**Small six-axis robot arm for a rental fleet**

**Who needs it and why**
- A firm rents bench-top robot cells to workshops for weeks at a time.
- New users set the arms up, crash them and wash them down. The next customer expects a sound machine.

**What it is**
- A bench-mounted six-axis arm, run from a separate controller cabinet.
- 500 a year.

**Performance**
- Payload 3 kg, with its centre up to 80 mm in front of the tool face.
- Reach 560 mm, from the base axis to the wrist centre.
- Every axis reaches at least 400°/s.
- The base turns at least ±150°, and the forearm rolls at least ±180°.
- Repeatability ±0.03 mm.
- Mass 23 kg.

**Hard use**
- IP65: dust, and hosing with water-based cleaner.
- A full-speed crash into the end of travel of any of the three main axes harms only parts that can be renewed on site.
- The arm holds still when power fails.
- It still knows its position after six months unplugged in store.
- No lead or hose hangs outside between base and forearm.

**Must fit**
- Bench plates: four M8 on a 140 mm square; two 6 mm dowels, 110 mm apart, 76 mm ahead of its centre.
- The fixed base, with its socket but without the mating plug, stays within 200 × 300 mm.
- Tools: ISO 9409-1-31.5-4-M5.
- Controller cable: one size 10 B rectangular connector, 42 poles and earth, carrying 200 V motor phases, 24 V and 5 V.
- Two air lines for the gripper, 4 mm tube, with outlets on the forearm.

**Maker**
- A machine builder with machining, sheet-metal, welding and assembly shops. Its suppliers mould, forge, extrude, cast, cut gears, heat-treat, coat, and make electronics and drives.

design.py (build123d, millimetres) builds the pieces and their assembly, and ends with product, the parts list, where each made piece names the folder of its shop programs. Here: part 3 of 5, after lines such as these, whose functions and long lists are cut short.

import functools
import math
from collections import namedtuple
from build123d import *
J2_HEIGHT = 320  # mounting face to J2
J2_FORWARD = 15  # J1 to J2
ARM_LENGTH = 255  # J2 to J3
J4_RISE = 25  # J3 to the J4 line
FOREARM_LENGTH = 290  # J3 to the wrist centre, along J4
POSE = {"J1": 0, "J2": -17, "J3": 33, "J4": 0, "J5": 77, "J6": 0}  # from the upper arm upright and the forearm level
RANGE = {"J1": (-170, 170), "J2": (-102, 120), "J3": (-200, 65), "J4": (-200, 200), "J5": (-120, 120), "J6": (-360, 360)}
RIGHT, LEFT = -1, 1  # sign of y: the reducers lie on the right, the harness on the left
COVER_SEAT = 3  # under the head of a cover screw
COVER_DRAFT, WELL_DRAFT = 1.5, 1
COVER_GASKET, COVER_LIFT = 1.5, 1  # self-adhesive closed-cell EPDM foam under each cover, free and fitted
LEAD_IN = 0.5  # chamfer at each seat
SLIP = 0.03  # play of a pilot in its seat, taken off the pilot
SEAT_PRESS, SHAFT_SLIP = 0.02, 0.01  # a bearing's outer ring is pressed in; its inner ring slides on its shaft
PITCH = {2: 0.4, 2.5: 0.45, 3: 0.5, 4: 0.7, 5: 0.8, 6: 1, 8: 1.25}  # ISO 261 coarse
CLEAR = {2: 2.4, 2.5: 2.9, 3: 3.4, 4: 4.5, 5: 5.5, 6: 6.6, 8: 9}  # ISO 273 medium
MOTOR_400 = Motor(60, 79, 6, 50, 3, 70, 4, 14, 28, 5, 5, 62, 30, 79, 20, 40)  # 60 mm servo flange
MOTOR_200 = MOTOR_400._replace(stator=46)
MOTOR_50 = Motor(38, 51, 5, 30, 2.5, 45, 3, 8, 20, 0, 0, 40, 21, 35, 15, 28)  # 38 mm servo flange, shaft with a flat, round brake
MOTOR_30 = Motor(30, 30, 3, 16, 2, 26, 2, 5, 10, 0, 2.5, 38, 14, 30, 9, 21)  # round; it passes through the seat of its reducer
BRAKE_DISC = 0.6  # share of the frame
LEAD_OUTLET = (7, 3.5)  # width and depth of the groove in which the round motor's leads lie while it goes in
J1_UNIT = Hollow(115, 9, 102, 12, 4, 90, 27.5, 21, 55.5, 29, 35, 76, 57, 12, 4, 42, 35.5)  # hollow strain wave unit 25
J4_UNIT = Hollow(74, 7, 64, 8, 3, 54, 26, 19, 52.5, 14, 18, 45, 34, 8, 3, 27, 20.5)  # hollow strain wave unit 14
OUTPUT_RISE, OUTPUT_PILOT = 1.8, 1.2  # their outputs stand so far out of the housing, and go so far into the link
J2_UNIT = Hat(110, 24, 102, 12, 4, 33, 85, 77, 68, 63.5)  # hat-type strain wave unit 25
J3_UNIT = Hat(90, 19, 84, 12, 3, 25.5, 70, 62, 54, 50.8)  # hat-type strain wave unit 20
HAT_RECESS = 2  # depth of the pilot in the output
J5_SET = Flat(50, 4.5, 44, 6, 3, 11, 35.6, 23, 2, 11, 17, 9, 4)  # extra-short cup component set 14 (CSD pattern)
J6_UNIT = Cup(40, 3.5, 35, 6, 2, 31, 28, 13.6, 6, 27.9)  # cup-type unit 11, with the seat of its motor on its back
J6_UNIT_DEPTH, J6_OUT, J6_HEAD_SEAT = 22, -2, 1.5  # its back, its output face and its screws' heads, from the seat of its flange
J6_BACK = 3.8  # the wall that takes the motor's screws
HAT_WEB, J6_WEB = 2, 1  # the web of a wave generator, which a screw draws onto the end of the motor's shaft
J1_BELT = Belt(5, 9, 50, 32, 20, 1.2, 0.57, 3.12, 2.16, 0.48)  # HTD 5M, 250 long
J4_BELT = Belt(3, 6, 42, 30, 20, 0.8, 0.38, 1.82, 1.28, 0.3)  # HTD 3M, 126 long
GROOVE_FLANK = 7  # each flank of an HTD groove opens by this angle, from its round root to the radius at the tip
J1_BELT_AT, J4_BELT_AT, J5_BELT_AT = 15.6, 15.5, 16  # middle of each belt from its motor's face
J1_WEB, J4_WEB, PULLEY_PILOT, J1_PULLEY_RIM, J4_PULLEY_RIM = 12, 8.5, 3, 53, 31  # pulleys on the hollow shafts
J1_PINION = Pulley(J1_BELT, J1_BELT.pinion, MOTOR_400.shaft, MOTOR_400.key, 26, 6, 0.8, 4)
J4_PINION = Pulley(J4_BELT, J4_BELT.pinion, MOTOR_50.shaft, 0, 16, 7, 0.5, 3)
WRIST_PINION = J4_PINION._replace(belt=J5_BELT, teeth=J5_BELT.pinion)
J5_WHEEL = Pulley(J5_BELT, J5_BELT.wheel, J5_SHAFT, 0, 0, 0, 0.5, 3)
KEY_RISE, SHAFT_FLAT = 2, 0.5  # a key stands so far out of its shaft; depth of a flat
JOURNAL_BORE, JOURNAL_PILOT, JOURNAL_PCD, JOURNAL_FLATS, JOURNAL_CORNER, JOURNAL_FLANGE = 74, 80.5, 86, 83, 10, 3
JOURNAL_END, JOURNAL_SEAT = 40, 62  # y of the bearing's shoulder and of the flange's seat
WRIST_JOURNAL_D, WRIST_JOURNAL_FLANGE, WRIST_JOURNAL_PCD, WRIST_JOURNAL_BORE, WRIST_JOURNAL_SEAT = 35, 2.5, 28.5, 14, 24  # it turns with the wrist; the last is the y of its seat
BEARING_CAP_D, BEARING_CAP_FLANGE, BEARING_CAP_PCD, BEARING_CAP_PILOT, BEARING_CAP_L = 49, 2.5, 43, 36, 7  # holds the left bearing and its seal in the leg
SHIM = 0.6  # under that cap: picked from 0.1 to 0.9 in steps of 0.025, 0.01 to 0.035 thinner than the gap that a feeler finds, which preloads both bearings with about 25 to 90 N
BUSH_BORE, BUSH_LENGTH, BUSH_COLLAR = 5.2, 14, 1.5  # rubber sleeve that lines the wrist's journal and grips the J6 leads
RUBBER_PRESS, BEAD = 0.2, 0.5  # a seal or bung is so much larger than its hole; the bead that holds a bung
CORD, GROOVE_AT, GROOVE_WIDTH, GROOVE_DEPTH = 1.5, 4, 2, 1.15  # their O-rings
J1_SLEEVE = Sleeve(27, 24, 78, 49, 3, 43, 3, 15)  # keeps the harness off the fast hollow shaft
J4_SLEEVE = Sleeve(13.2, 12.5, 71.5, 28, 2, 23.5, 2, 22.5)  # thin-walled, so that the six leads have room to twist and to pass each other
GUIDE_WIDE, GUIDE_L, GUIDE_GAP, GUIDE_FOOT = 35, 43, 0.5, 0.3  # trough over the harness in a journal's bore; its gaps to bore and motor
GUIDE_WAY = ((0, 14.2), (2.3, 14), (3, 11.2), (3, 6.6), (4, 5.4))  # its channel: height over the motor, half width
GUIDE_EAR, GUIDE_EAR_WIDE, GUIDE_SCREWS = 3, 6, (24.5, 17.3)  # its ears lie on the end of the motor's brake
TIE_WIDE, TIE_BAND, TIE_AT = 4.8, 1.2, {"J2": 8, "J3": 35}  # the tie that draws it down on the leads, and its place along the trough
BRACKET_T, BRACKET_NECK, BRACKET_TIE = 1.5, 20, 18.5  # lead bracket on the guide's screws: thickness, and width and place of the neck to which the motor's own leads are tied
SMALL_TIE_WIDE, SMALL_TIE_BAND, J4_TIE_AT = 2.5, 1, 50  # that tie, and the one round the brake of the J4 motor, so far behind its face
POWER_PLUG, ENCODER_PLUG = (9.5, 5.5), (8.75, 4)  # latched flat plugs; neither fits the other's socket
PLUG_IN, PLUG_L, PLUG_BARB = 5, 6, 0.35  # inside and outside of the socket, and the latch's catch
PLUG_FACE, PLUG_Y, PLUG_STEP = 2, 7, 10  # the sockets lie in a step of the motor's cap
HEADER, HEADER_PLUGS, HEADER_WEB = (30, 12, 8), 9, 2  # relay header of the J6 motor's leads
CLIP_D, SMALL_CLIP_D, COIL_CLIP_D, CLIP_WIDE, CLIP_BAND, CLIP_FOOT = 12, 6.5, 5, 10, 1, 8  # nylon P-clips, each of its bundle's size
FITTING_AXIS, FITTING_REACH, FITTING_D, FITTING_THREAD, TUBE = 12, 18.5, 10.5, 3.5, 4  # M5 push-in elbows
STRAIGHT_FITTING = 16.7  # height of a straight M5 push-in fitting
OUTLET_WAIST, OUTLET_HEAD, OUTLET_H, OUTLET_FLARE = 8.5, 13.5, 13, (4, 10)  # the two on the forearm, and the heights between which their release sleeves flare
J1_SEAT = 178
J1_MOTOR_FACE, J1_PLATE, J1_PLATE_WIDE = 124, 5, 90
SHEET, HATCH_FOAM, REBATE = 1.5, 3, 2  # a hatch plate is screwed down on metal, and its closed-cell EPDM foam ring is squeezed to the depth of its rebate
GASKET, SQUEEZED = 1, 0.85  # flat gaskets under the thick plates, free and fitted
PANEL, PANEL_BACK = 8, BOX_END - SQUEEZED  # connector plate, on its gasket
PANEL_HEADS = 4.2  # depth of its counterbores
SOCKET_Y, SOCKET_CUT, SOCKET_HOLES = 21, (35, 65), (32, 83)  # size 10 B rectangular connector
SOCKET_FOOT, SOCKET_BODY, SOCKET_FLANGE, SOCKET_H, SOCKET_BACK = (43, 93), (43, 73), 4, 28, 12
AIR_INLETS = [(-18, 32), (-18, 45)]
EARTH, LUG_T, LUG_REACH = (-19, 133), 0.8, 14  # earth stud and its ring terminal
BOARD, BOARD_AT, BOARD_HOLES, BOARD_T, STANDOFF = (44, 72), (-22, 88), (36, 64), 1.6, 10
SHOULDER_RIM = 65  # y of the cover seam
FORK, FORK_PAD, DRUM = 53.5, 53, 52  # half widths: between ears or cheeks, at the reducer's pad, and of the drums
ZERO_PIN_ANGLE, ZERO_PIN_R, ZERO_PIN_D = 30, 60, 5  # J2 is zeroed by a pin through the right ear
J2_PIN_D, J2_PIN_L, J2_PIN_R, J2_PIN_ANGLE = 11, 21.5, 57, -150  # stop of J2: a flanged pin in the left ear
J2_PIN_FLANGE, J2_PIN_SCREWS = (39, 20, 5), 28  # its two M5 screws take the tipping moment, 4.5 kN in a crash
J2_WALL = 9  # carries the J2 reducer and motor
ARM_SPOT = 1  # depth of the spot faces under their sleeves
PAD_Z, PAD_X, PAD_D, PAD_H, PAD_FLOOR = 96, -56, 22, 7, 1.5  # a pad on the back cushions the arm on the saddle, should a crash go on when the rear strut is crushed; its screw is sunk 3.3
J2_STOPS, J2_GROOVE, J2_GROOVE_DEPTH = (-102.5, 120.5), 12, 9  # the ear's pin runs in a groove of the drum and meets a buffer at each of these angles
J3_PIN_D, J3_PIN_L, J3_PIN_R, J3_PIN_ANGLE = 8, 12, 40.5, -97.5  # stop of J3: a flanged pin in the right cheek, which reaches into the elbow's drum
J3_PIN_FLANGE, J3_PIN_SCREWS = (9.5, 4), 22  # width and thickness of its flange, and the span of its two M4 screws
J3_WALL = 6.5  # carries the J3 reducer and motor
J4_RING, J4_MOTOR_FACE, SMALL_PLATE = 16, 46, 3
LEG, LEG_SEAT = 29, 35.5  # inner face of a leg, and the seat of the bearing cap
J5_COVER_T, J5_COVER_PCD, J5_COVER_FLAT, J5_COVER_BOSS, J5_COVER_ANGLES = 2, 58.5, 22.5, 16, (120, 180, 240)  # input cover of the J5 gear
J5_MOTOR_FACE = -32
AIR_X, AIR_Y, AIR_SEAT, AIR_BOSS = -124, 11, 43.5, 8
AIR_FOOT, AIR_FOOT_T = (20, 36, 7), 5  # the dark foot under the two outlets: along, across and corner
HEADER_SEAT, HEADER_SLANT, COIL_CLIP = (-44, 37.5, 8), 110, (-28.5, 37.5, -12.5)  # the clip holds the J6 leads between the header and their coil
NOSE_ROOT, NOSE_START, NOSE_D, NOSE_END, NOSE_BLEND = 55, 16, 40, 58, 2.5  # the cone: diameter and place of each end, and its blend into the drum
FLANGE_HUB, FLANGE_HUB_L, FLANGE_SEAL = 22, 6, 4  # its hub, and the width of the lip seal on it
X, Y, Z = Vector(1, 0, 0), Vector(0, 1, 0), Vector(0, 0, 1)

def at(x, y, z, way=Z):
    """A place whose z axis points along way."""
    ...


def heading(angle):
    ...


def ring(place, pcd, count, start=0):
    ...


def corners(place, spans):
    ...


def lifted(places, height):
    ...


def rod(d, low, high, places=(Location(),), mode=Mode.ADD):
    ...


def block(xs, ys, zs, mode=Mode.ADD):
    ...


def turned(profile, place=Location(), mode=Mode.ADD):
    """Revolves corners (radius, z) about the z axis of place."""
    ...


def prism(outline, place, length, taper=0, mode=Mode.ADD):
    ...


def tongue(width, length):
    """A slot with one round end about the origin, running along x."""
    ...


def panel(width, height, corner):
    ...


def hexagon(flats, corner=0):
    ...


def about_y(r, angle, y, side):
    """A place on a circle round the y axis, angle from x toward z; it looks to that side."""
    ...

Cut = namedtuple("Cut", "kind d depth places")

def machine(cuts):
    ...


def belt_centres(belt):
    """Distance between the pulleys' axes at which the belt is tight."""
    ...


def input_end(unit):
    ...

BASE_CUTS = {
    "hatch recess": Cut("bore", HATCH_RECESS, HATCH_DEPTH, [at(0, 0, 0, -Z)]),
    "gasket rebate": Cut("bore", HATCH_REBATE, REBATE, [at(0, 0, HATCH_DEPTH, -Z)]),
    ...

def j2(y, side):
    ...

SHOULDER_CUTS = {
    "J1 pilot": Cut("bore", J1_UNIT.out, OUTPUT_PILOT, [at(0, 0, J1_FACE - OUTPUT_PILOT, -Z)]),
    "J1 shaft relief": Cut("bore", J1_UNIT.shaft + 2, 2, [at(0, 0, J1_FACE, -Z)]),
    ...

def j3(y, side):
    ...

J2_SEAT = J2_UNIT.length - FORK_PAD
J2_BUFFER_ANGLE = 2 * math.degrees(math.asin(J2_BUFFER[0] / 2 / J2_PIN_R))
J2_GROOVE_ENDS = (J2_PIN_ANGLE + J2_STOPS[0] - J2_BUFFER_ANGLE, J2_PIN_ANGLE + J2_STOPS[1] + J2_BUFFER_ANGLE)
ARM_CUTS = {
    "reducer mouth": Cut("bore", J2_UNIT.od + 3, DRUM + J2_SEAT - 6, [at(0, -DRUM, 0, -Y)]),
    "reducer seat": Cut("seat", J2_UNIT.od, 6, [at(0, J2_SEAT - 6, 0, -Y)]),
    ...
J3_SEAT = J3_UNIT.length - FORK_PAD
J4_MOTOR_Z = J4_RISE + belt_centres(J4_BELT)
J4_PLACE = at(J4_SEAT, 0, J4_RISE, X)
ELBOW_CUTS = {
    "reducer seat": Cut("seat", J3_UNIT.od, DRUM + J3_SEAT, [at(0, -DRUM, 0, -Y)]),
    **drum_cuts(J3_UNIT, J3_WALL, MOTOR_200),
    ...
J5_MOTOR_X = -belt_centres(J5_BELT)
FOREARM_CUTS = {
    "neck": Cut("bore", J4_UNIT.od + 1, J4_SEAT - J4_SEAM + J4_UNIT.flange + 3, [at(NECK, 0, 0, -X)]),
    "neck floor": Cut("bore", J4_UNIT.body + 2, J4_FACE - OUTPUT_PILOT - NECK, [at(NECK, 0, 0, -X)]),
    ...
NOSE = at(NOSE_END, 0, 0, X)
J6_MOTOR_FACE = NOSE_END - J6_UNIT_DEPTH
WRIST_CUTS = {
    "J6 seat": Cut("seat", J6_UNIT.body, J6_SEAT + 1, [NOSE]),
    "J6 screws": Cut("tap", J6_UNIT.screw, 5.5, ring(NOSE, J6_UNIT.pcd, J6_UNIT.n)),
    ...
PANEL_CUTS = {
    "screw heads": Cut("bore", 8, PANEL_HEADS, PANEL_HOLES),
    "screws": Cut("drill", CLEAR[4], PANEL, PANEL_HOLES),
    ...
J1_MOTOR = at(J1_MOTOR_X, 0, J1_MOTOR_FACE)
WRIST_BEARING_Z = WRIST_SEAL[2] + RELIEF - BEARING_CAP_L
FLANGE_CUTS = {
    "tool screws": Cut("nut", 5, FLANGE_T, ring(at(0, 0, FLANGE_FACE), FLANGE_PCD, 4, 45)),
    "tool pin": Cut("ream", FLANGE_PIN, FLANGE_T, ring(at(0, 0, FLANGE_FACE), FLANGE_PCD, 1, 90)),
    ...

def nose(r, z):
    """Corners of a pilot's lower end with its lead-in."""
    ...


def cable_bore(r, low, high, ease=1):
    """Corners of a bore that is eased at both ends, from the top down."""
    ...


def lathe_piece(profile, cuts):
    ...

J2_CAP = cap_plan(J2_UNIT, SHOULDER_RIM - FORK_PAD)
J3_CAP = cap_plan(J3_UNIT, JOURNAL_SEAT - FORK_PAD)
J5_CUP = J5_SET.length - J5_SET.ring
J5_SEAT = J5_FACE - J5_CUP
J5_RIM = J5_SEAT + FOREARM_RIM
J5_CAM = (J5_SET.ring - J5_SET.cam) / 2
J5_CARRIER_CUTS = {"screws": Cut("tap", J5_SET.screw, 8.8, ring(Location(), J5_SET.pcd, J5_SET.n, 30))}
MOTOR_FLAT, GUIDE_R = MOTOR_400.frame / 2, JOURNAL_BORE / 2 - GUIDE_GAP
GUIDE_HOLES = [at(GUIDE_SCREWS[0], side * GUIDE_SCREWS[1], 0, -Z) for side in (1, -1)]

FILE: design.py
def guide_channel():
    with BuildPart() as channel:
        with BuildSketch(Plane.XY.offset(-GUIDE_EAR)):
            Polygon(*[(MOTOR_FLAT + x, -y) for x, y in GUIDE_WAY], *[(MOTOR_FLAT + x, y) for x, y in GUIDE_WAY[::-1]], align=None)
        extrude(amount=GUIDE_EAR + GUIDE_L)
    return channel.part


def make_cable_guide():
    """It turns with the motor, so that the journal's bore sweeps over its back and never over the leads."""
    (x, y), foot = GUIDE_SCREWS, MOTOR_FLAT + GUIDE_FOOT
    with BuildSketch() as ear:
        Rectangle(GUIDE_EAR_WIDE, GUIDE_EAR)
    with BuildPart() as guide:
        block((foot, GUIDE_R + 1), (-GUIDE_WIDE / 2, GUIDE_WIDE / 2), (-GUIDE_EAR, GUIDE_L))
        for side in (1, -1):  # forked ears, which let the tie draw it down
            prism(ear.sketch, at(foot, side * y, -GUIDE_EAR / 2, -X), foot - x + 2.8, COVER_DRAFT / 2)
            prism(tongue(CLEAR[3], 6), at(x, side * y, 0) * Rot(0, 0, 180), -GUIDE_EAR, mode=Mode.SUBTRACT)
        rod(2 * GUIDE_R, -GUIDE_EAR, GUIDE_L, mode=Mode.INTERSECT)
        add(guide_channel(), mode=Mode.SUBTRACT)
    return guide.part


def make_cable_tie():
    corner = MOTOR_400.pcd / math.sqrt(8) - HEAD[MOTOR_400.screw] / 2 - 0.7
    edge = (math.sqrt(GUIDE_R ** 2 - GUIDE_WIDE ** 2 / 4), GUIDE_WIDE / 2)
    half = [edge, (MOTOR_FLAT, corner), (corner, MOTOR_FLAT), (-corner, MOTOR_FLAT), (-MOTOR_FLAT, corner)]
    with BuildSketch() as bundle:
        with BuildLine():
            Polyline(*half, *[(x, -y) for x, y in half[::-1]])
            ThreePointArc((edge[0], -edge[1]), (GUIDE_R, 0), edge)
        make_face()
    with BuildPart() as tie:
        with BuildSketch():
            offset(bundle.sketch, TIE_BAND)
            with PolarLocations((MOTOR_FLAT + corner) / math.sqrt(2) + 2.5, 1, 45):
                Rectangle(4, 6)
            add(bundle.sketch, mode=Mode.SUBTRACT)
        extrude(amount=TIE_WIDE / 2, both=True)
    return tie.part


def make_lead_bracket():
    """Bridges the guide's two screws; its neck stands in front of the motor's plugs."""
    (x, y), neck, gap = GUIDE_SCREWS, BRACKET_NECK / 2, SMALL_TIE_WIDE / 2 + 0.5
    back, front = BRACKET_TIE - gap, BRACKET_TIE + gap
    half = [(x + 0.5, neck), (x + 3.8, y - 3), (x + 3.8, y + 3.8), (front, y + 3.8), (front, neck), (back, neck), (back, neck + 2), (back - 2, neck + 2)]
    with BuildPart() as bracket:
        with BuildSketch() as outline:
            Polygon(*half, *[(u, -v) for u, v in half[::-1]], align=None)
            fillet(outline.vertices(), 0.5)
            with Locations((x, y), (x, -y)):
                Circle(CLEAR[3] / 2, mode=Mode.SUBTRACT)
        extrude(amount=BRACKET_T)
    return bracket.part


def small_tie(held, a, b):
    """Drawn tight round the outline held, with its head on the side from a to b."""
    a, b = Vector(a), Vector(b)
    out = (b - a).normalized().cross(Z)
    with BuildPart() as tie:
        with BuildSketch():
            offset(held, SMALL_TIE_BAND)
            with Locations(Plane(origin=(a + b) / 2 + out * 2, x_dir=out, z_dir=Z).location):
                Rectangle(3, 3.5)
            add(held, mode=Mode.SUBTRACT)
        extrude(amount=SMALL_TIE_WIDE / 2, both=True)
    return tie.part


def make_bracket_tie():
    neck, power, bus = BRACKET_NECK / 2, LEADS["J2"], LEADS["bus"]
    bundle = [(neck, -bus), (neck, BRACKET_T), (-neck, BRACKET_T), (-neck, -power / 2), (-PLUG_Y - 1, -power), (1 - PLUG_Y, -power)]
    with BuildSketch() as held:
        Polygon(*bundle, align=None)
    return small_tie(held.sketch, *bundle[:2])


def make_motor_tie():
    r, bus = MOTOR_50.brake_d / 2, LEADS["bus"] / 2
    out = heading(math.degrees(math.acos((r - bus) / (r + bus))))
    a, b = X * (r + bus) + out * bus, out * r
    with BuildSketch() as held:
        with BuildLine():
            ThreePointArc((a.X, -a.Y), (r + 2 * bus, 0), a)
            ThreePointArc(b, (-r, 0), (b.X, -b.Y))
            for side in (1, -1):
                Line((a.X, side * a.Y), (b.X, side * b.Y))
        make_face()
    return small_tie(held.sketch, a, b)


# ================================================================ belt drives
def pitch_radius(belt, teeth):
    return teeth * belt.pitch / (2 * math.pi)


def groove_form(belt, teeth):
    """One side of the HTD groove on x: the centres of its root and of its tip radius, both ends of its flank, and where it meets the outside."""
    r, run, across = pitch_radius(belt, teeth) - belt.land, heading(GROOVE_FLANK), heading(GROOVE_FLANK + 90)
    root = Vector(r - belt.depth + belt.groove / 2, 0)
    foot = root + across * belt.groove / 2
    beside = foot + across * belt.tip
    flank = run * (math.sqrt((r - belt.tip) ** 2 - beside.dot(across) ** 2) - beside.dot(run))
    return root, beside + flank, foot, foot + flank, (beside + flank).normalized() * r


def toothed(belt, teeth):
    """Outline of an HTD pulley, with one groove on x."""
    root, tip, foot, top, land = groove_form(belt, teeth)
    side = [foot, top, tip + ((top + land) / 2 - tip).normalized() * belt.tip, land]
    other, step = [Vector(p.X, -p.Y) for p in side[::-1]], 360 / teeth
    pitch = [*other, root - X * belt.groove / 2, *side, heading(step / 2) * land.length, other[0].rotate(Axis.Z, step)]
    with BuildSketch() as outline:
        with BuildLine():
            for k in range(teeth):
                points = [p.rotate(Axis.Z, k * step) for p in pitch]
                for start in (0, 3, 6, 8):  # tip radius, root, tip radius, land
                    ThreePointArc(*points[start:start + 3])
                for start in (2, 5):  # flanks
                    Line(*points[start:start + 2])
        make_face()
    return outline.sketch


def pulley_plan(unit, web, rim, belt):
    """The blank of a pulley on a hollow shaft, whose end lies at z = 0."""
    r, hub = pitch_radius(belt, belt.wheel) - belt.land, unit.hub / 2
    outside = [(r, -web), (r, 0), (rim / 2, 0), (rim / 2, PULLEY_PILOT)]
    inside = [(hub + LEAD_IN, PULLEY_PILOT), (hub, PULLEY_PILOT - LEAD_IN), (hub, 0), (unit.bore / 2, 0), (unit.bore / 2, -web)]
    return (outside, inside), {"screws": Cut("drill", 3.2, web, ring(at(0, 0, -web, -Z), unit.hub_pcd, 6))}


J1_PULLEY = pulley_plan(J1_UNIT, J1_WEB, J1_PULLEY_RIM, J1_BELT)
J4_PULLEY = pulley_plan(J4_UNIT, J4_WEB, J4_PULLEY_RIM, J4_BELT)


def hollow_pulley(plan, belt):
    (r, low), (_, high) = plan[0][0][:2]
    with BuildPart() as pulley:
        add(lathe_piece(*plan))
        with BuildSketch(Plane.XY.offset(low)):
            Circle(r + 1)
            add(toothed(belt, belt.wheel), mode=Mode.SUBTRACT)
        extrude(amount=high - low, mode=Mode.SUBTRACT)
    return pulley.part


def make_j1_pulley():
    return hollow_pulley(J1_PULLEY, J1_BELT)


def make_j4_pulley():
    return hollow_pulley(J4_PULLEY, J4_BELT)


def set_screw_tip(pulley):
    """Where the set screw bears on the key or the flat; the belt's middle is z = 0."""
    r = pulley.bore / 2 + (KEY_RISE if pulley.key else -SHAFT_FLAT)
    return at(r, 0, -(pulley.belt.width + pulley.length) / 2 - pulley.flange if pulley.hub else 0, X)


def make_flanged_pulley(pulley):
    """A motor's pulley has a flange on the hub's side only, so that it slides into its belt; the driven wheel guides the belt's other edge."""
    belt, teeth, bore, key, hub, length, flange, screw = pulley
    half, r = belt.width / 2 + 0.2, pitch_radius(belt, teeth)
    with BuildPart() as wheel:
        extrude(toothed(belt, teeth), amount=half, both=True)
        rod(2 * r + 2, -half - flange, -half)
        if hub:
            rod(hub, -half - flange - length, -half)
            turned([(r - belt.land - LEAD_IN, half), (r, half - belt.land - LEAD_IN), (r, half)], mode=Mode.SUBTRACT)
        else:
            rod(2 * r + 2, half, half + flange)
        rod(bore, -20, 20, mode=Mode.SUBTRACT)
        if key:
            block((0, bore / 2 + KEY_RISE + 0.3), (-key / 2, key / 2), (-20, 20), Mode.SUBTRACT)
        rod(screw, -1, 15, [set_screw_tip(pulley)], Mode.SUBTRACT)
    return wheel.part


def make_belt(belt):
    """Round the driven wheel at the origin and the motor's pulley on x."""
    wheel, pinion, centres = pitch_radius(belt, belt.wheel), pitch_radius(belt, belt.pinion), belt_centres(belt)
    wrap = math.pi / 2 + math.asin((wheel - pinion) / centres)
    run, length = centres * math.sin(wrap), belt.teeth * belt.pitch

    def point(s, out):
        s = (s + length / 2) % length - length / 2
        side, s = math.copysign(1, s), abs(s)
        turn = min(s / wheel, wrap) + max(s - wheel * wrap - run, 0) / pinion
        share = min(max(s - wheel * wrap, 0) / run, 1)
        r = wheel + (pinion - wheel) * share + out
        return centres * share - r * math.cos(turn), side * r * math.sin(turn)

    half, leave = belt.groove * 0.42, wheel * wrap
    with BuildPart() as loop:
        with BuildSketch():
            with BuildLine():
                ThreePointArc(*[point(s, belt.back) for s in (-leave, 0, leave)])
                ThreePointArc(*[point(s, belt.back) for s in (leave + run, length / 2, -leave - run)])
                for side in (1, -1):
                    Line(point(side * leave, belt.back), point(side * (leave + run), belt.back))
            make_face()
            with BuildLine():
                for k in range(belt.teeth):
                    s = k * belt.pitch
                    ThreePointArc(point(s - half, -belt.land), point(s, 0.15 - belt.land - belt.depth), point(s + half, -belt.land))
                    Line(point(s + half, -belt.land), point(s + belt.pitch - half, -belt.land))
            make_face(mode=Mode.SUBTRACT)
        extrude(amount=belt.width / 2, both=True)
    return loop.part


# ================================================================ bought servo motors: face at z = 0, shaft up
HEAD = {2: 3.8, 2.5: 4.5, 3: 5.5, 4: 7, 5: 8.5, 8: 13}  # ISO 4762


def motor_outline(motor, notched=True):
    """The square or round frame; behind the flange it makes way for the screws."""
    square, span = motor.corner > motor.frame, motor.pcd / math.sqrt(2)
    with BuildSketch() as outline:
        Circle(motor.corner / 2)
        if square:
            Rectangle(motor.frame, motor.frame, mode=Mode.INTERSECT)
        if not notched:
            with GridLocations(span, span, 2, 2):
                Circle(CLEAR[motor.screw] / 2, mode=Mode.SUBTRACT)
        elif square:
            notch = HEAD[motor.screw] / 2 + 0.7
            with GridLocations(span + 10, span + 10, 2, 2):
                RectangleRounded(10 + 2 * notch, 10 + 2 * notch, notch, mode=Mode.SUBTRACT)
        else:
            with PolarLocations(motor.pcd / 2 + 5, 4, 45):
                SlotCenterToCenter(10, HEAD[motor.screw] + 0.6, mode=Mode.SUBTRACT)
    return outline.sketch


def cut_lead_outlet(motor):
    """The round motor's leads leave on the J5 axis, from a groove that runs out to the rear."""
    width, depth = LEAD_OUTLET
    if motor.corner == motor.frame:
        prism(tongue(width, motor.stator), at(motor.frame / 2 - depth, 0, -J6_MOTOR_FACE, X) * Rot(0, 0, -90), 2 * depth, mode=Mode.SUBTRACT)


def motor_sockets(motor):
    """The socket for power and brake, and that of the encoder."""
    return [at(PLUG_FACE, side * PLUG_Y, PLUG_STEP / 2 - motor.stator - motor.brake - motor.encoder, X) for side in (-1, 1)]


def brake_end(motor):
    return Pos(0, 0, -motor.stator - motor.brake)


def shaft_thread(motor):
    return Cut("nut", motor.tap, 2 * motor.tap + 1, [at(0, 0, motor.reach)])


def guide_threads(motor):
    return Cut("nut", 3, 6, [brake_end(motor) * place for place in GUIDE_HOLES])


def plug_nose(size):
    """What goes into a socket: one corner is cut off for a key, and the barb of the latch stands on one side."""
    wide, thick = size
    with BuildPart() as tip:
        with BuildSketch() as outline:
            Rectangle(wide, thick)
            chamfer(outline.vertices().sort_by(Axis((0, 0, 0), (1, 1, 0)))[-1], 1.2)
        extrude(amount=-PLUG_IN)
        with BuildSketch(Plane.YZ):
            Polygon((-thick / 2, -PLUG_IN), (-thick / 2, 1.5 - PLUG_IN), (-thick / 2 - PLUG_BARB, 1.5 - PLUG_IN), align=None)
        extrude(amount=1.5, both=True)
    return tip.part


def cut_sockets(places):
    add([place * plug_nose(size) for place, size in zip(places, (POWER_PLUG, ENCODER_PLUG))], mode=Mode.SUBTRACT)


def make_motor_stator(motor):
    r = (motor.pilot - SLIP) / 2
    with BuildPart() as stator:
        extrude(motor_outline(motor, False), amount=-motor.flange, dir=Z)
        extrude(motor_outline(motor), amount=-motor.stator, dir=Z)
        turned([(0, 0), (r, 0), (r, motor.boss - LEAD_IN), (r - LEAD_IN, motor.boss), (0, motor.boss)])
        rod(motor.frame / 2 + 1, 4 - motor.stator, -motor.flange - 1, mode=Mode.SUBTRACT)
        rod(motor.shaft + 0.06, -motor.stator, motor.boss, mode=Mode.SUBTRACT)
        cut_lead_outlet(motor)
    return stator.part


def make_motor_rotor(motor):
    disc, end, r = -motor.stator - motor.brake * 0.75, -motor.stator - motor.brake, motor.shaft / 2
    with BuildPart() as rotor:
        turned([(0, end - 2), (r, end - 2), (r, motor.reach - LEAD_IN), (r - LEAD_IN, motor.reach), (0, motor.reach)])
        rod(motor.frame / 2, 4.2 - motor.stator, -motor.flange - 1.2)  # magnets
        rod(motor.frame * BRAKE_DISC, disc - 1, disc + 1)  # brake disc
        rod(motor.cap - 8, end - 2, end - 1)  # code disc
        if motor.key:
            block((0, r + KEY_RISE), (-motor.key / 2, motor.key / 2), (motor.boss + 2, motor.reach - 2))
        else:
            block((r - SHAFT_FLAT, r), (-r, r), (motor.boss + 1.5, motor.reach), Mode.SUBTRACT)
        if motor.tap:
            machine({"shaft screw": shaft_thread(motor)})
    return rotor.part


def make_motor_brake(motor):
    disc = -motor.stator - motor.brake * 0.75
    with BuildPart() as brake:
        if motor.brake_d < motor.frame:
            rod(motor.brake_d, -motor.stator - motor.brake, -motor.stator)
        else:
            prism(motor_outline(motor), at(0, 0, -motor.stator), -motor.brake)
        rod(motor.frame * BRAKE_DISC + 1, disc - 1.2, disc + 1.2, mode=Mode.SUBTRACT)
        rod(motor.shaft + 1, -motor.stator - motor.brake, -motor.stator, mode=Mode.SUBTRACT)
        if motor.key:
            machine({"cable guide": guide_threads(motor)})
        cut_lead_outlet(motor)
    return brake.part


def make_motor_encoder(motor):
    top = -motor.stator - motor.brake
    with BuildPart() as encoder:
        rod(motor.cap, top - motor.encoder, top)
        chamfer(encoder.edges().sort_by(Axis.Z)[0], 1)
        rod(motor.cap - 6, top - 3, top, mode=Mode.SUBTRACT)
        if motor.corner > motor.frame:
            block((PLUG_FACE, motor.cap), (-motor.cap, motor.cap), (top - motor.encoder, top - motor.encoder + PLUG_STEP), Mode.SUBTRACT)
            cut_sockets(motor_sockets(motor))
    return encoder.part


def make_plug(size):
    wide, thick = size
    with BuildPart() as plug:
        add(plug_nose(size))
        extrude(panel(wide + 1, thick + 1, 1), amount=PLUG_L)
        block((-2, 2), (-thick / 2, 1.3 - thick / 2), (-PLUG_IN, 0), Mode.SUBTRACT)  # room for the latch to bend
        block((-1.5, 1.5), (-thick / 2, 0.6 - thick / 2), (-PLUG_IN, 0))
    return plug.part


# ================================================================ bought reducers: seat at z = 0
def make_hollow_housing(unit):
    r, top = (unit.body - SLIP) / 2, unit.face - OUTPUT_RISE
    with BuildPart() as housing:
        turned([(unit.shaft / 2 + 0.45, -unit.depth), *nose(r, -unit.depth), (r, 0), (unit.od / 2, 0), (unit.od / 2, unit.flange), (r, unit.flange), (r, top - 1), (r - 1, top),
                (unit.out / 2 + 0.45, top), (unit.out / 2 + 0.45, 2), (unit.shaft / 2 + 0.45, 2)])
        rod(CLEAR[unit.screw], 0, unit.flange, ring(Location(), unit.pcd, unit.n), Mode.SUBTRACT)
    return housing.part


def hollow_threads(unit):
    """Tapped holes of the output, and of the input end."""
    return (Cut("nut", unit.out_screw, 1.5 * unit.out_screw, ring(at(0, 0, unit.face), unit.out_pcd, unit.out_n)),
            Cut("nut", 3, 4.5, ring(at(0, 0, input_end(unit), -Z), unit.hub_pcd, 6)))


def make_hollow_output(unit):
    r = (unit.out - SLIP) / 2
    with BuildPart() as output:
        turned([(unit.shaft / 2 + 0.45, 2.3), (r, 2.3), (r, unit.face - 0.3), (r - 0.3, unit.face), (unit.shaft / 2 + 0.45, unit.face)])
        machine({"threads": hollow_threads(unit)[0]})
    return output.part


def make_hollow_shaft(unit):
    hub, low = (unit.hub - SLIP) / 2, input_end(unit)
    with BuildPart() as shaft:
        turned([(unit.bore / 2, low), *nose(hub, low), (hub, -unit.depth - 0.4), (unit.shaft / 2, -unit.depth - 0.4), (unit.shaft / 2, unit.face + 1), (unit.bore / 2, unit.face + 1)])
        machine({"threads": hollow_threads(unit)[1]})
    return shaft.part


def make_hat_flexspline(unit):
    """The hat-shaped flexspline with the outer ring of the crossed roller bearing."""
    r, teeth, race = (unit.od - SLIP) / 2, unit.teeth / 2, unit.out / 2 + 0.05
    with BuildPart() as hat:
        turned([(teeth - 0.6, 0.5), (race, 0.5), (race, 0), *nose(r, 0), (r, unit.ring), (race, unit.ring), (race, 1.5), (teeth, 1.5), (teeth, unit.length - 4), (teeth - 0.6, unit.length - 4)])
        rod(CLEAR[unit.screw], 0, unit.ring, ring(Location(), unit.pcd, unit.n), Mode.SUBTRACT)
    return hat.part


def hat_threads(unit):
    return Cut("nut", unit.screw, 11, ring(at(0, 0, unit.length), unit.out_pcd, unit.n))


def make_hat_output(unit):
    """The circular spline with the inner ring of the crossed roller bearing."""
    floor = unit.length - HAT_RECESS
    with BuildPart() as output:
        turned([(unit.teeth / 2 + 0.2, 1.7), (unit.out / 2, 1.7), (unit.out / 2, unit.length - LEAD_IN), (unit.out / 2 - LEAD_IN, unit.length), (unit.recess / 2, unit.length),
                (unit.recess / 2, floor), (unit.teeth / 2 + 0.2, floor)])
        machine({"threads": hat_threads(unit)})
    return output.part


def make_hat_generator(unit, motor, wall):
    """The cam with its thin bearing, on a keyed hub that one screw draws onto the shaft's end."""
    tip, r = motor.reach - wall, (motor.shaft + SHAFT_SLIP) / 2
    with BuildPart() as generator:
        rod(unit.teeth - 1.6, unit.length - 14, unit.length - 4)
        rod(motor.shaft + 12, 3, tip + HAT_WEB)
        turned([(0, 3), (r + 1, 3), (r, 4), (r, tip), (0, tip)], mode=Mode.SUBTRACT)
        block((0, r + KEY_RISE + 0.3), (-(motor.key + SLIP) / 2, (motor.key + SLIP) / 2), (3, tip), Mode.SUBTRACT)
        rod(CLEAR[motor.tap], tip, tip + HAT_WEB, mode=Mode.SUBTRACT)
        rod(motor.shaft + 4, tip + HAT_WEB, unit.length, mode=Mode.SUBTRACT)
    return generator.part


def make_j5_circular_spline():
    r, room = (J5_SET.od - SLIP) / 2, J5_SET.teeth / 2 + 0.2
    with BuildPart() as spline:
        turned([(room, 0), *nose(r, 0), (r, J5_SET.ring), (room, J5_SET.ring)])
        rod(CLEAR[J5_SET.screw], 0, J5_SET.ring, J5_CARRIER_CUTS["screws"].places, Mode.SUBTRACT)
    return spline.part


def make_j5_flexspline():
    bore, boss, teeth, top, web = J5_SET.bore / 2, J5_SET.boss / 2, J5_SET.teeth / 2, J5_SET.floor - J5_CUP, J5_SET.floor / 2 - J5_CUP
    with BuildPart() as cup:
        turned([(bore, -J5_CUP), (boss, -J5_CUP), (boss, web - 0.2), (teeth, web - 0.2), (teeth, J5_SET.ring), (teeth - 0.5, J5_SET.ring), (teeth - 0.5, web + 0.2), (boss, web + 0.2), (boss, top), (bore, top)])
        rod(CLEAR[3], -J5_CUP, top, ring(Location(), J5_SET.out_pcd, J5_SET.out_n), Mode.SUBTRACT)
    return cup.part


def make_j5_generator():
    with BuildPart() as generator:
        rod(J5_SET.teeth - 1.4, J5_CAM, J5_CAM + J5_SET.cam)
        rod(J5_SET.bore, 0, J5_SET.ring, mode=Mode.SUBTRACT)
    return generator.part


J6_THREADS = Cut("nut", 3, 6, ring(at(0, 0, J6_OUT), J6_UNIT.out_pcd, J6_UNIT.out_n, 45))
J6_MOTOR_THREADS = Cut("nut", MOTOR_30.screw, J6_BACK, ring(at(0, 0, -J6_UNIT_DEPTH, -Z), MOTOR_30.pcd, 4, 45))
J6_SEAL_SEAT, J6_CUP_MOUTH = J6_UNIT.flange - FLANGE_SEAL, J6_BACK + 0.2 - J6_UNIT_DEPTH


def make_j6_reducer_housing():
    unit = J6_UNIT
    r, seat, room, lip, pilot = (unit.body - SLIP) / 2, unit.out / 2, unit.out / 2 + 0.05, FLANGE_HUB / 2 + 1.5, MOTOR_30.pilot / 2
    with BuildPart() as housing:
        turned([(pilot, -J6_UNIT_DEPTH), *nose(r, -J6_UNIT_DEPTH), (r, 0), (unit.od / 2, 0), (unit.od / 2, unit.flange), (seat, unit.flange), (seat, J6_SEAL_SEAT), (lip, J6_SEAL_SEAT),
                (lip, J6_SEAL_SEAT - 0.5), (room, J6_SEAL_SEAT - 0.5), (room, J6_BACK - J6_UNIT_DEPTH), (pilot, J6_BACK - J6_UNIT_DEPTH)])
        machine({"motor screws": J6_MOTOR_THREADS})
        rod(CLEAR[unit.screw], 0, unit.flange, ring(Location(), unit.pcd, unit.n), Mode.SUBTRACT)
        rod(HEAD[unit.screw] + 0.3, J6_HEAD_SEAT, unit.flange, ring(Location(), unit.pcd, unit.n), Mode.SUBTRACT)
    return housing.part


def make_j6_flexspline():
    teeth, mouth, floor, rim = J6_UNIT.teeth / 2 - 0.1, J6_CUP_MOUTH, J6_OUT - J6_THREADS.depth, J6_OUT + 0.8
    hole = HEAD[MOTOR_30.tap] / 2 + 0.25  # lets the shaft screw through
    with BuildPart() as cup:
        turned([(hole, floor), (teeth - 0.4, floor), (teeth - 0.4, mouth), (teeth, mouth), (teeth, floor + 1), (J6_UNIT.out / 2, floor + 1), (J6_UNIT.out / 2, rim), (FLANGE_HUB / 2, rim),
                (FLANGE_HUB / 2, J6_OUT), (hole, J6_OUT)])
        machine({"threads": J6_THREADS})
    return cup.part


def make_j6_generator():
    r, tip = MOTOR_30.shaft / 2, J6_MOTOR_FACE + MOTOR_30.reach - NOSE_END
    with BuildPart() as generator:
        rod(J6_UNIT.teeth - 1.4, J6_CUP_MOUTH, tip + J6_WEB)
        with BuildSketch(Plane.XY.offset(tip)):
            Circle(r)
            with Locations((r, 0)):
                Rectangle(2 * SHAFT_FLAT, 2 * r, mode=Mode.SUBTRACT)
        extrude(amount=-J6_UNIT_DEPTH, mode=Mode.SUBTRACT)
        rod(CLEAR[MOTOR_30.tap], tip, tip + J6_WEB, mode=Mode.SUBTRACT)
    return generator.part


# ================================================================ other bought parts
def race(bore, outside, width, play, mode=Mode.ADD):
    """A bearing's inner ring with its row of balls"""
    d = bore + (outside - bore) * 0.32 + play
    rod(d, 0, width, mode=mode)
    rod(d + (outside - bore) * 0.3, (width - play) * 0.3, width - (width - play) * 0.3, mode=mode)


def make_inner_ring(bore, outside, width):
    with BuildPart() as inner:
        race(bore, outside, width, 0)
        rod(bore, 0, width, mode=Mode.SUBTRACT)
    return inner.part


def make_outer_ring(bore, outside, width):
    with BuildPart() as outer:
        rod(outside, 0, width)
        chamfer(outer.edges().filter_by(GeomType.CIRCLE), 0.3)
        race(bore, outside, width, 0.1, Mode.SUBTRACT)
    return outer.part


def make_lip_seal(bore, outside, width):
    shaft, seat, wall = bore / 2, (outside + RUBBER_PRESS) / 2, width / 5
    with BuildPart() as seal:
        turned([(seat, 0), (seat, width), (shaft + 0.8, width), (shaft - 0.1, 1), (shaft + 0.8, 0.4), (shaft + 1.6, width - wall), (seat - wall, width - wall), (seat - wall, 0)])
    return seal.part


def make_tube(outside, bore, length):
    """A limiter, spacer, washer, buffer sleeve or foam ring."""
    with BuildPart() as tube:
        rod(outside, 0, length)
        rod(bore, 0, length, mode=Mode.SUBTRACT)
    return tube.part


def make_o_ring(unit):
    with BuildPart() as o_ring:
        Torus(unit.recess / 2 - GROOVE_DEPTH - 0.1 + CORD / 2, CORD / 2)
    return o_ring.part


def make_socket_housing():
    with BuildPart() as housing:
        extrude(panel(*SOCKET_FOOT, 4), amount=SOCKET_FLANGE)
        extrude(panel(*SOCKET_BODY, 5), amount=SOCKET_H)
        for side in (1, -1):  # a locking lever at each end
            y = side * (SOCKET_BODY[1] / 2 - 12)
            rod(7, -SOCKET_BODY[0] / 2 - 4, SOCKET_BODY[0] / 2 + 4, [at(0, y, 12, X)])
            for x in (SOCKET_BODY[0] / 2 + 1, -SOCKET_BODY[0] / 2 - 3):
                prism(tongue(12, 30), at(x, y, 12, X) * Rot(0, 0, 90 - side * 62), 2)
            rod(8, -SOCKET_BODY[0] / 2 - 2, SOCKET_BODY[0] / 2 + 2, [at(0, y, 12, X) * Pos(heading(90 - side * 62) * 30)])
        extrude(panel(*SOCKET_CUT, 4), amount=SOCKET_H, mode=Mode.SUBTRACT)
        rod(CLEAR[4], 0, SOCKET_FLANGE, corners(Location(), SOCKET_HOLES), Mode.SUBTRACT)
    return housing.part


def make_socket_insert():
    with BuildPart() as insert:
        extrude(panel(*SOCKET_CUT, 4), amount=SOCKET_H - 10)
        extrude(panel(SOCKET_CUT[0] - 2, SOCKET_CUT[1] - 8, 4), amount=-SOCKET_BACK)
        with BuildSketch(Plane.XY.offset(SOCKET_H - 10)):
            with GridLocations(5, 7.5, 6, 7):
                Circle(0.8)
        extrude(amount=7)
    return insert.part

def make_air_elbow():
    outlet = [at(0, 0, FITTING_AXIS, X)]
    with BuildPart() as elbow:
        rod(FITTING_D, -FITTING_D / 2, FITTING_REACH - 2.2, outlet)
        fillet(elbow.edges().sort_by(Axis.X)[0], 2)
        extrude(hexagon(8), amount=4)
        turned([(0, -FITTING_THREAD), *nose(2.5, -FITTING_THREAD), (2.5, 0), (0, 0)])
        rod(FITTING_D - 1, 4, FITTING_AXIS)
        rod(TUBE + 2, 0, FITTING_REACH, outlet)
        rod(TUBE + 4, FITTING_REACH - 1.1, FITTING_REACH, outlet)  # release collar
        rod(2.5, -FITTING_THREAD, FITTING_AXIS, mode=Mode.SUBTRACT)
        rod(TUBE + 0.2, -2, FITTING_REACH, outlet, Mode.SUBTRACT)
    return elbow.part


def make_air_fitting():
    with BuildPart() as straight:
        extrude(hexagon(10), amount=4)
        turned([(0, -FITTING_THREAD), *nose(2.5, -FITTING_THREAD), (2.5, 0), (0, 0)])
        rod(9.8, 4, STRAIGHT_FITTING - 2.2)
        rod(TUBE + 2, 4, STRAIGHT_FITTING)
        rod(TUBE + 4, STRAIGHT_FITTING - 1.1, STRAIGHT_FITTING)  # release collar
        rod(2.5, -FITTING_THREAD, 4, mode=Mode.SUBTRACT)
        rod(TUBE + 0.2, 2, STRAIGHT_FITTING, mode=Mode.SUBTRACT)
    return straight.part


def make_air_outlet():
    """Its thread reaches through the foot."""
    waist, head, end, (low, high) = OUTLET_WAIST / 2, OUTLET_HEAD / 2, -FITTING_THREAD - AIR_FOOT_T, OUTLET_FLARE
    with BuildPart() as outlet:
        turned([(0, end), *nose(2.5, end), (2.5, 0), (waist, 0), (waist, low), (head, high), (head, OUTLET_H), (0, OUTLET_H)])
        fillet(outlet.edges().sort_by(Axis.Z)[-1], 1)
        extrude(hexagon(10), amount=2.5)
        rod(2.5, end, low, mode=Mode.SUBTRACT)
        rod(TUBE + 0.2, 1, OUTLET_H, mode=Mode.SUBTRACT)
    return outlet.part


def clip_loop(d):
    """The middle of a clip's loop, whose screw stands at the origin; what it holds runs along y."""
    return at(CLIP_FOOT + d / 2, 0, d / 2 + CLIP_BAND, Y)


def make_cable_clip(d):
    with BuildPart() as clip:
        rod(CLIP_WIDE, 0, 2 * CLIP_BAND)
        block((0, CLIP_FOOT + d / 2 + 2), (-CLIP_WIDE / 2, CLIP_WIDE / 2), (0, 2 * CLIP_BAND))
        rod(d + 2 * CLIP_BAND - 0.1, -CLIP_WIDE / 2, CLIP_WIDE / 2, [clip_loop(d)])
        rod(d - SLIP, -CLIP_WIDE, CLIP_WIDE, [clip_loop(d)], Mode.SUBTRACT)
        rod(CLEAR[4], 0, 2 * CLIP_BAND, mode=Mode.SUBTRACT)
    return clip.part


HEADER_SOCKETS = [at(HEADER[1] / 2, side * HEADER_PLUGS, HEADER[2] / 2, X) for side in (-1, 1)]


def make_j6_header():
    with BuildPart() as header:
        extrude(panel(HEADER[1], HEADER[0], 1), amount=HEADER[2])
        cut_sockets(HEADER_SOCKETS)
        rod(8, HEADER_WEB, HEADER[2], mode=Mode.SUBTRACT)
        rod(CLEAR[4], 0, HEADER_WEB, mode=Mode.SUBTRACT)
    return header.part


def make_j2_pad():
    with BuildPart() as pad:
        turned([(CLEAR[4] / 2, 0), (PAD_D / 2, 0), (PAD_D / 2 - 1, PAD_H), (4.2, PAD_H), (4.2, PAD_FLOOR), (CLEAR[4] / 2, PAD_FLOOR)])
    return pad.part


def make_zero_plug():
    r = (ZERO_PIN_D + RUBBER_PRESS) / 2
    ribs = [corner for z in (-10, -8, -6) for corner in ((r - BEAD, z), (r, z + 1.4), (r, z + 2))]
    with BuildPart() as plug:
        turned([(0, -10), *ribs, (r - BEAD, -4), (r - BEAD, 0), (5.5, 0), (5.5, 2), (2.5, 3), (2.5, 11), (0, 11)])
    return plug.part


def make_bung(hole, wall):
    """A blind grommet, whose bead springs out behind the wall."""
    r, end = (hole + RUBBER_PRESS) / 2, -wall - 1.5
    with BuildPart() as bung:
        turned([(0, -1), (r - 1.5, -1), (r - 1.5, end), (r - LEAD_IN, end), (r + BEAD, -wall - 0.3), (r, -wall), (r, 0), (r + 1, 0), (r + 1, 1), (0, 1)])
    return bung.part


def make_cable_bush():
    r = (WRIST_JOURNAL_BORE + RUBBER_PRESS) / 2
    with BuildPart() as bush:
        turned([*nose(r, -BUSH_LENGTH), (r, 0), (r + BUSH_COLLAR, 0), (r + BUSH_COLLAR, BUSH_COLLAR), *cable_bore(BUSH_BORE / 2, -BUSH_LENGTH, BUSH_COLLAR)])
    return bush.part


def make_standoff():
    with BuildPart() as standoff:
        extrude(hexagon(5.5), amount=STANDOFF)
        rod(3, -4, 0)
        rod(3, STANDOFF - 6, STANDOFF, mode=Mode.SUBTRACT)
    return standoff.part


def make_earth_lug():
    with BuildPart() as lug:
        rod(8, 0, LUG_T)
        block((0, 8), (-1.5, 1.5), (0, LUG_T))
        rod(4, 7, LUG_REACH, [at(0, 0, 2.2, X)])
        rod(4.3, 0, LUG_T, mode=Mode.SUBTRACT)
    return lug.part


def make_earth_nut():
    with BuildPart() as nut:  # ISO 4032 M4
        extrude(hexagon(7), amount=3.2)
        rod(4, 0, 3.2, mode=Mode.SUBTRACT)
    return nut.part


def make_screw(kind, d, length):
    """ISO 4762 cap, ISO 7380 button or ISO 4026 set screw."""
    key = {"Cap": {2: 1.5, 2.5: 2, 3: 2.5, 4: 3, 5: 4, 8: 6}, "Button": {3: 2, 4: 2.5}, "Set": {3: 1.5, 4: 2}}[kind][d]
    r, tip = HEAD[d] / 2, 0.6 * PITCH[d]
    head = {"Cap": [(r, 0), (r, 0.9 * d), (r - 0.1 * d, d)], "Button": [(0.95 * d, 0), (0.95 * d, 0.1 * d), (0.75 * d, 0.36 * d), (0.42 * d, 0.55 * d)], "Set": []}[kind]
    top = head[-1][1] if head else 0
    with BuildPart() as screw:
        turned([(0, -length), (d / 2 - tip, -length), (d / 2, tip - length), (d / 2, 0), *head, (0, top)])
        prism(hexagon(key), at(0, 0, top), -0.45 * d, mode=Mode.SUBTRACT)
    return screw.part


# ================================================================ where everything sits
ARM = Pos(J2_FORWARD, 0, J2_HEIGHT) * Rot(0, POSE["J2"], 0)
ELBOW = ARM * Pos(0, 0, ARM_LENGTH) * Rot(0, POSE["J3"], 0)
FOREARM = ELBOW * Pos(FOREARM_LENGTH, 0, J4_RISE)
WRIST = FOREARM * Rot(0, POSE["J5"], 0)
FRAME = {"base": Location(), "shoulder": Location(), "upper arm": ARM, "elbow": ELBOW, "forearm": FOREARM, "wrist": WRIST}
QUARTER, HALF = Rot(0, 0, 90), Rot(0, 0, 180)

REDUCER_AT = {"J1": at(0, 0, J1_SEAT), "J2": ARM * at(0, J2_SEAT, 0, -Y) * HALF * QUARTER, "J3": ELBOW * at(0, J3_SEAT, 0, -Y) * HALF,
              "J4": ELBOW * J4_PLACE * QUARTER, "J5": FOREARM * at(0, J5_SEAT, 0, -Y), "J6": WRIST * NOSE}
MOTOR_AT = {"J1": J1_MOTOR * QUARTER, "J2": REDUCER_AT["J2"] * Pos(0, 0, -J2_WALL), "J3": REDUCER_AT["J3"] * Pos(0, 0, -J3_WALL),
            "J4": ELBOW * at(J4_MOTOR_FACE, 0, J4_MOTOR_Z, X), "J5": FOREARM * at(J5_MOTOR_X, J5_MOTOR_FACE, 0, -Y) * HALF, "J6": WRIST * at(J6_MOTOR_FACE, 0, 0, X)}
MOTOR = {"J1": MOTOR_400, "J2": MOTOR_400, "J3": MOTOR_200, "J4": MOTOR_50, "J5": MOTOR_50, "J6": MOTOR_30}
PINION_AT = {axis: MOTOR_AT[axis] * Pos(0, 0, z) for axis, z in (("J1", J1_BELT_AT), ("J4", J4_BELT_AT), ("J5", J5_BELT_AT))}
PULLEY_AT = {"J1": REDUCER_AT["J1"] * Pos(0, 0, input_end(J1_UNIT)), "J4": REDUCER_AT["J4"] * Pos(0, 0, input_end(J4_UNIT)), "J5": FOREARM * at(0, J5_MOTOR_FACE - J5_BELT_AT, 0, Y)}
HEADER_AT = FOREARM * at(*HEADER_SEAT, Y) * Rot(0, 0, HEADER_SLANT)
PLUG_AT = {axis: [MOTOR_AT[axis] * place for place in motor_sockets(MOTOR[axis])] for axis in ("J1", "J2", "J3", "J4", "J5")} | {"J6": [HEADER_AT * place for place in HEADER_SOCKETS]}
GUIDE_AT = {"J2": MOTOR_AT["J2"] * brake_end(MOTOR_400), "J3": MOTOR_AT["J3"] * brake_end(MOTOR_200) * Pos(0, 0, -STANDOFF)}
STANDOFF_AT = PANEL_CUTS["standoffs"].places + [MOTOR_AT["J3"] * place for place in guide_threads(MOTOR_200).places]
BRACKET_AT = {axis: MOTOR_AT[axis] * brake_end(MOTOR[axis]) * Pos(0, 0, -STANDOFF - GUIDE_EAR - BRACKET_T) for axis in GUIDE_AT}
SPACER_AT = [GUIDE_AT["J2"] * place for place in lifted(GUIDE_HOLES, GUIDE_EAR)]
J2_BUFFER_AT = [ARM * about_y(J2_PIN_R, end, DRUM - J2_GROOVE_DEPTH, LEFT) * Rot(0, 0, way * (90 + J2_BUFFER_ANGLE / 2) - end) for end, way in zip(J2_GROOVE_ENDS[::-1], (1, -1))]
J3_BUFFER_AT = ELBOW * at(0, J3_SEAT - J3_UNIT.ring, 0, -Y) * Rot(0, 0, J3_PIN_ANGLE + sum(RANGE["J3"]) / 2) * HALF
FLANGE_AT = REDUCER_AT["J6"] * Pos(0, 0, J6_OUT)
CAP_AT = {"J2": j2(-SHOULDER_RIM, RIGHT), "J3": ARM * j3(-JOURNAL_SEAT, RIGHT)}
JOURNAL_AT = {"J2": j2(JOURNAL_SEAT, LEFT), "J3": ARM * j3(JOURNAL_SEAT, LEFT), "J5": WRIST * at(0, WRIST_JOURNAL_SEAT, 0, Y)}
BEARING_AT = [frame * at(0, JOURNAL_END, 0, Y) for frame in (ARM, ELBOW)]
BEARING_CAP_AT = FOREARM * at(0, LEG_SEAT + SHIM, 0, Y)
WRIST_BEARING_AT = BEARING_CAP_AT * Pos(0, 0, WRIST_BEARING_Z)
CLIP_AT = [BASE_CUTS["clip screw"].places[0] * QUARTER, SHOULDER_CUTS["clip screw"].places[0] * QUARTER, ARM * ARM_CUTS["clip screw"].places[0]]
SMALL_CLIP_AT = FOREARM * FOREARM_CUTS["clip screw"].places[0] * HALF * QUARTER
COIL_CLIP_AT = FOREARM * FOREARM_CUTS["coil clip screw"].places[0] * QUARTER
EARTH_STUDS = {  # body, screw hole, and the way that each of its terminals points: every wire has a terminal of its own
    "panel": ("base", at(PANEL_BACK, *EARTH, X), (0,)), "base": ("base", BASE_CUTS["earth screw"].places[0], (180,)), "shoulder": ("shoulder", SHOULDER_CUTS["earth screw"].places[0], (180, 0)),
    "arm": ("upper arm", ARM_CUTS["earth screw"].places[0], (75, 110, 145)), "elbow": ("elbow", ELBOW_CUTS["earth screw"].places[0], (90,)),
    "forearm": ("forearm", FOREARM_CUTS["earth screw"].places[0], (90, 0))}
EARTH_AT = {(stud, k): FRAME[body] * place * Pos(0, 0, k * LUG_T) * Rot(0, 0, way) for stud, (body, place, ways) in EARTH_STUDS.items() for k, way in enumerate(ways)}
FITTING_AT = [place * HALF for place in PANEL_CUTS["air ports"].places] + [at(PANEL_BACK, y, z, X) for y, z in AIR_INLETS]
OUTLET_AT = [FOREARM * place for place in lifted(FOREARM_CUTS["air ports"].places, AIR_FOOT_T)]
STRAIGHT_AT = [FOREARM * place * Pos(0, 0, -AIR_BOSS) * Rot(0, 180, 0) for place in FOREARM_CUTS["air ports"].places]

Screws = namedtuple("Screws", "kind d length body places")


def screws(length, body, frame, cut, grip, kind="Cap", d=0):
    """A screw at each hole of cut, with its head grip above the hole's mouth."""
    return Screws(kind, d or cut.d, length, body, [frame * place for place in lifted(cut.places, grip)])


def set_screw(pulley, length, body, frame):
    return Screws("Set", pulley.screw, length, body, [frame * set_screw_tip(pulley) * Pos(0, 0, length)])


# All screws are class 12.9 (button heads 10.9, set screws 45H). Those that join metal go in with thread locker, which also seals the holes that are tapped through;
# those of the covers and other plastics have a dry nylon patch, as liquid locker cracks ABS.
HERE = Location()
ON_LEFT, ON_RIGHT, COVER_GRIP = Pos(0, COVER_LIFT, 0), Pos(0, -COVER_LIFT, 0), COVER_LIFT + COVER_SEAT
SCREWS = {
    "bottom plate": screws(6, "base", HERE, BASE_CUTS["hatch screws"], SHEET, "Button"),
    "connector plate": screws(12, "base", HERE, BASE_CUTS["panel screws"], SQUEEZED + PANEL - PANEL_HEADS),
    "socket": screws(12, "base", HERE, PANEL_CUTS["socket screws"], SQUEEZED + SOCKET_FLANGE),
    "earth": Screws("Cap", 4, 16, "base", lifted([EARTH_AT["panel", 0]], LUG_T)),
    "base earth": screws(6, "base", HERE, BASE_CUTS["earth screw"], LUG_T, "Button"),
    "base clip": screws(8, "base", HERE, BASE_CUTS["clip screw"], 2 * CLIP_BAND, "Button"),
    "board": screws(6, "base", HERE, PANEL_CUTS["standoffs"], STANDOFF + BOARD_T, "Button"),
    "J1 motor": screws(10, "base", J1_MOTOR, Cut("drill", 4, 0, ring(at(0, 0, 0, -Z), MOTOR_400.pcd, 4, 45)), MOTOR_400.flange),
    "J1 plate": screws(16, "base", HERE, BASE_CUTS["motor plate screws"], J1_PLATE),
    "J1 pinion": set_screw(J1_PINION, 4, "J1 rotor", PINION_AT["J1"]),
    "J1 pulley": screws(16, "J1 input", PULLEY_AT["J1"], J1_PULLEY[1]["screws"], 0, d=3),
    "J1 reducer": screws(20, "base", HERE, BASE_CUTS["reducer screws"], J1_UNIT.flange),
    "J1 output": screws(12, "shoulder", HERE, SHOULDER_CUTS["J1 output screws"], 0, d=J1_UNIT.out_screw),
    "J1 sleeve": screws(8, "shoulder", HERE, SHOULDER_CUTS["sleeve screws"], J1_SLEEVE.thick),
    "saddle plate": screws(6, "shoulder", HERE, SHOULDER_CUTS["saddle screws"], SHEET, "Button"),
    "J2 output": screws(25, "shoulder", CAP_AT["J2"], J2_CAP[1]["screws"], 0, d=J2_UNIT.screw),
    "J2 journal": screws(8, "shoulder", HERE, SHOULDER_CUTS["journal screws"], JOURNAL_FLANGE),
    "shoulder clip": screws(8, "shoulder", HERE, SHOULDER_CUTS["clip screw"], 2 * CLIP_BAND, "Button"),
    "shoulder earth": screws(8, "shoulder", HERE, SHOULDER_CUTS["earth screw"], 2 * LUG_T, "Button"),
    "J2 stop pin": screws(16, "shoulder", HERE, SHOULDER_CUTS["stop pin screws"], J2_PIN_FLANGE[2]),
    "right shoulder cover": screws(10, "shoulder", HERE, SHOULDER_CUTS["right cover screws"], COVER_GRIP),
    "left shoulder cover": screws(10, "shoulder", HERE, SHOULDER_CUTS["left cover screws"], COVER_GRIP),
    "J2 reducer": screws(30, "upper arm", ARM, ARM_CUTS["reducer screws"], J2_UNIT.ring),
    "J2 motor": screws(12, "upper arm", MOTOR_AT["J2"], Cut("drill", 4, 0, ring(at(0, 0, 0, -Z), MOTOR_400.pcd, 4, 45)), MOTOR_400.flange),
    "J2 shaft": screws(10, "J2 rotor", MOTOR_AT["J2"], shaft_thread(MOTOR_400), HAT_WEB),
    "J2 guide": Screws("Cap", 3, 20, "upper arm", [BRACKET_AT["J2"] * place for place in GUIDE_HOLES]),
    "J2 pad": screws(8, "upper arm", ARM, ARM_CUTS["pad screw"], PAD_FLOOR, "Button"),
    "J3 output": screws(20, "upper arm", CAP_AT["J3"], J3_CAP[1]["screws"], 0, d=J3_UNIT.screw),
    "J3 journal": screws(8, "upper arm", ARM, ARM_CUTS["journal screws"], JOURNAL_FLANGE),
    "arm clip": screws(8, "upper arm", ARM, ARM_CUTS["clip screw"], 2 * CLIP_BAND, "Button"),
    "arm earth": screws(8, "upper arm", ARM, ARM_CUTS["earth screw"], 3 * LUG_T, "Button"),
    "J3 stop pin": screws(12, "upper arm", ARM, ARM_CUTS["stop pin screws"], J3_PIN_FLANGE[1]),
    "right arm cover": screws(10, "upper arm", ARM, ARM_CUTS["right cover screws"], COVER_GRIP),
    "left arm cover": screws(10, "upper arm", ARM, ARM_CUTS["left cover screws"], COVER_GRIP),
    "J3 reducer": screws(25, "elbow", ELBOW, ELBOW_CUTS["reducer screws"], J3_UNIT.ring),
    "J3 motor": screws(12, "elbow", MOTOR_AT["J3"], Cut("drill", 4, 0, ring(at(0, 0, 0, -Z), MOTOR_200.pcd, 4, 45)), MOTOR_200.flange),
    "J3 shaft": screws(10, "J3 rotor", MOTOR_AT["J3"], shaft_thread(MOTOR_200), HAT_WEB),
    "J3 guide": Screws("Cap", 3, 10, "elbow", [BRACKET_AT["J3"] * place for place in GUIDE_HOLES]),
    "elbow earth": screws(6, "elbow", ELBOW, ELBOW_CUTS["earth screw"], LUG_T, "Button"),
    "J4 motor": screws(8, "elbow", MOTOR_AT["J4"], Cut("drill", 3, 0, ring(at(0, 0, 0, -Z), MOTOR_50.pcd, 4, 45)), MOTOR_50.flange),
    "J4 plate": screws(10, "elbow", ELBOW, ELBOW_CUTS["motor plate screws"], SMALL_PLATE),
    "J4 pinion": set_screw(J4_PINION, 4, "J4 rotor", PINION_AT["J4"]),
    "J4 pulley": screws(12, "J4 input", PULLEY_AT["J4"], J4_PULLEY[1]["screws"], 0, d=3),
    "J4 reducer": screws(16, "elbow", ELBOW, ELBOW_CUTS["J4 screws"], J4_UNIT.flange),
    "elbow cap": screws(10, "elbow", ELBOW, ELBOW_CUTS["cap screws"], COVER_GRIP),
    "J4 output": screws(10, "forearm", FOREARM, FOREARM_CUTS["J4 output screws"], 0, d=J4_UNIT.out_screw),
    "J4 sleeve": screws(6, "forearm", FOREARM, FOREARM_CUTS["sleeve screws"], J4_SLEEVE.thick),
    "J5 motor": screws(8, "forearm", MOTOR_AT["J5"], Cut("drill", 3, 0, ring(at(0, 0, 0, -Z), MOTOR_50.pcd, 4, 45)), MOTOR_50.flange),
    "J5 plate": screws(10, "forearm", FOREARM, FOREARM_CUTS["motor plate screws"], SMALL_PLATE),
    "J5 pinion": set_screw(WRIST_PINION, 4, "J5 rotor", PINION_AT["J5"]),
    "J5 pulley": set_screw(J5_WHEEL, 4, "J5 input", PULLEY_AT["J5"]),
    "J5 reducer": screws(16, "forearm", REDUCER_AT["J5"], J5_CARRIER_CUTS["screws"], J5_RIM + J5_COVER_T, "Button"),
    "J5 cover": screws(8, "forearm", FOREARM, FOREARM_CUTS["J5 screws"], J5_COVER_T, "Button"),
    "J5 bearing cap": screws(8, "forearm", FOREARM, FOREARM_CUTS["journal screws"], SHIM + BEARING_CAP_FLANGE, "Button"),
    "coil clip": screws(6, "forearm", FOREARM, FOREARM_CUTS["coil clip screw"], 2 * CLIP_BAND, "Button"),
    "forearm clip": screws(8, "forearm", FOREARM, FOREARM_CUTS["clip screw"], 2 * CLIP_BAND, "Button"),
    "forearm earth": screws(8, "forearm", FOREARM, FOREARM_CUTS["earth screw"], 2 * LUG_T, "Button"),
    "J6 header": screws(6, "forearm", FOREARM, FOREARM_CUTS["header screw"], HEADER_WEB, "Button"),
    "right forearm cover": screws(10, "forearm", FOREARM, FOREARM_CUTS["right cover screws"], COVER_GRIP),
    "left forearm cover": screws(10, "forearm", FOREARM, FOREARM_CUTS["left cover screws"], COVER_GRIP),
    "J5 output": screws(8, "wrist", WRIST, WRIST_CUTS["J5 output screws"], J5_SET.floor),
    "J5 journal": screws(8, "wrist", WRIST, WRIST_CUTS["journal screws"], WRIST_JOURNAL_FLANGE, "Button"),
    "J6 motor": screws(6, "wrist", REDUCER_AT["J6"], J6_MOTOR_THREADS, MOTOR_30.flange),
    "J6 reducer": screws(6, "wrist", WRIST, WRIST_CUTS["J6 screws"], J6_HEAD_SEAT),
    "J6 shaft": screws(6, "J6 rotor", MOTOR_AT["J6"], shaft_thread(MOTOR_30), J6_WEB),
    "tool flange": screws(10, "flange", FLANGE_AT, FLANGE_CUTS["screws"], -FLANGE_CUTS["screw heads"].depth, d=3),
}
LIMITERS = {"Limiter": (COVER_GRIP, ("right shoulder cover", "left shoulder cover", "elbow cap", "right forearm cover", "left forearm cover")),
            "Long limiter": (COVER_GRIP + ARM_SPOT, ("right arm cover", "left arm cover"))}


def limiter_places(name):
    length, covers = LIMITERS[name]
    return [place for key in covers for place in lifted(SCREWS[key].places, -length)]


def limiter_copies(key):
    name, covers = next((name, covers) for name, (_, covers) in LIMITERS.items() if key in covers)
    before = sum(len(SCREWS[k].places) for k in covers[:covers.index(key)])
    return [f"{name}-{before + k + 1}" for k in range(len(SCREWS[key].places))]


def screw_name(group):
    return f"{group.kind} screw M{group.d:g}x{group.length}"


def screw_places(name):
    return [place for group in SCREWS.values() if screw_name(group) == name for place in group.places]


def screw_copies(key):
    name, keys = screw_name(SCREWS[key]), list(SCREWS)
    before = sum(len(SCREWS[k].places) for k in keys[:keys.index(key)] if screw_name(SCREWS[k]) == name)
    return [f"{name}-{before + k + 1}" for k in range(len(SCREWS[key].places))]
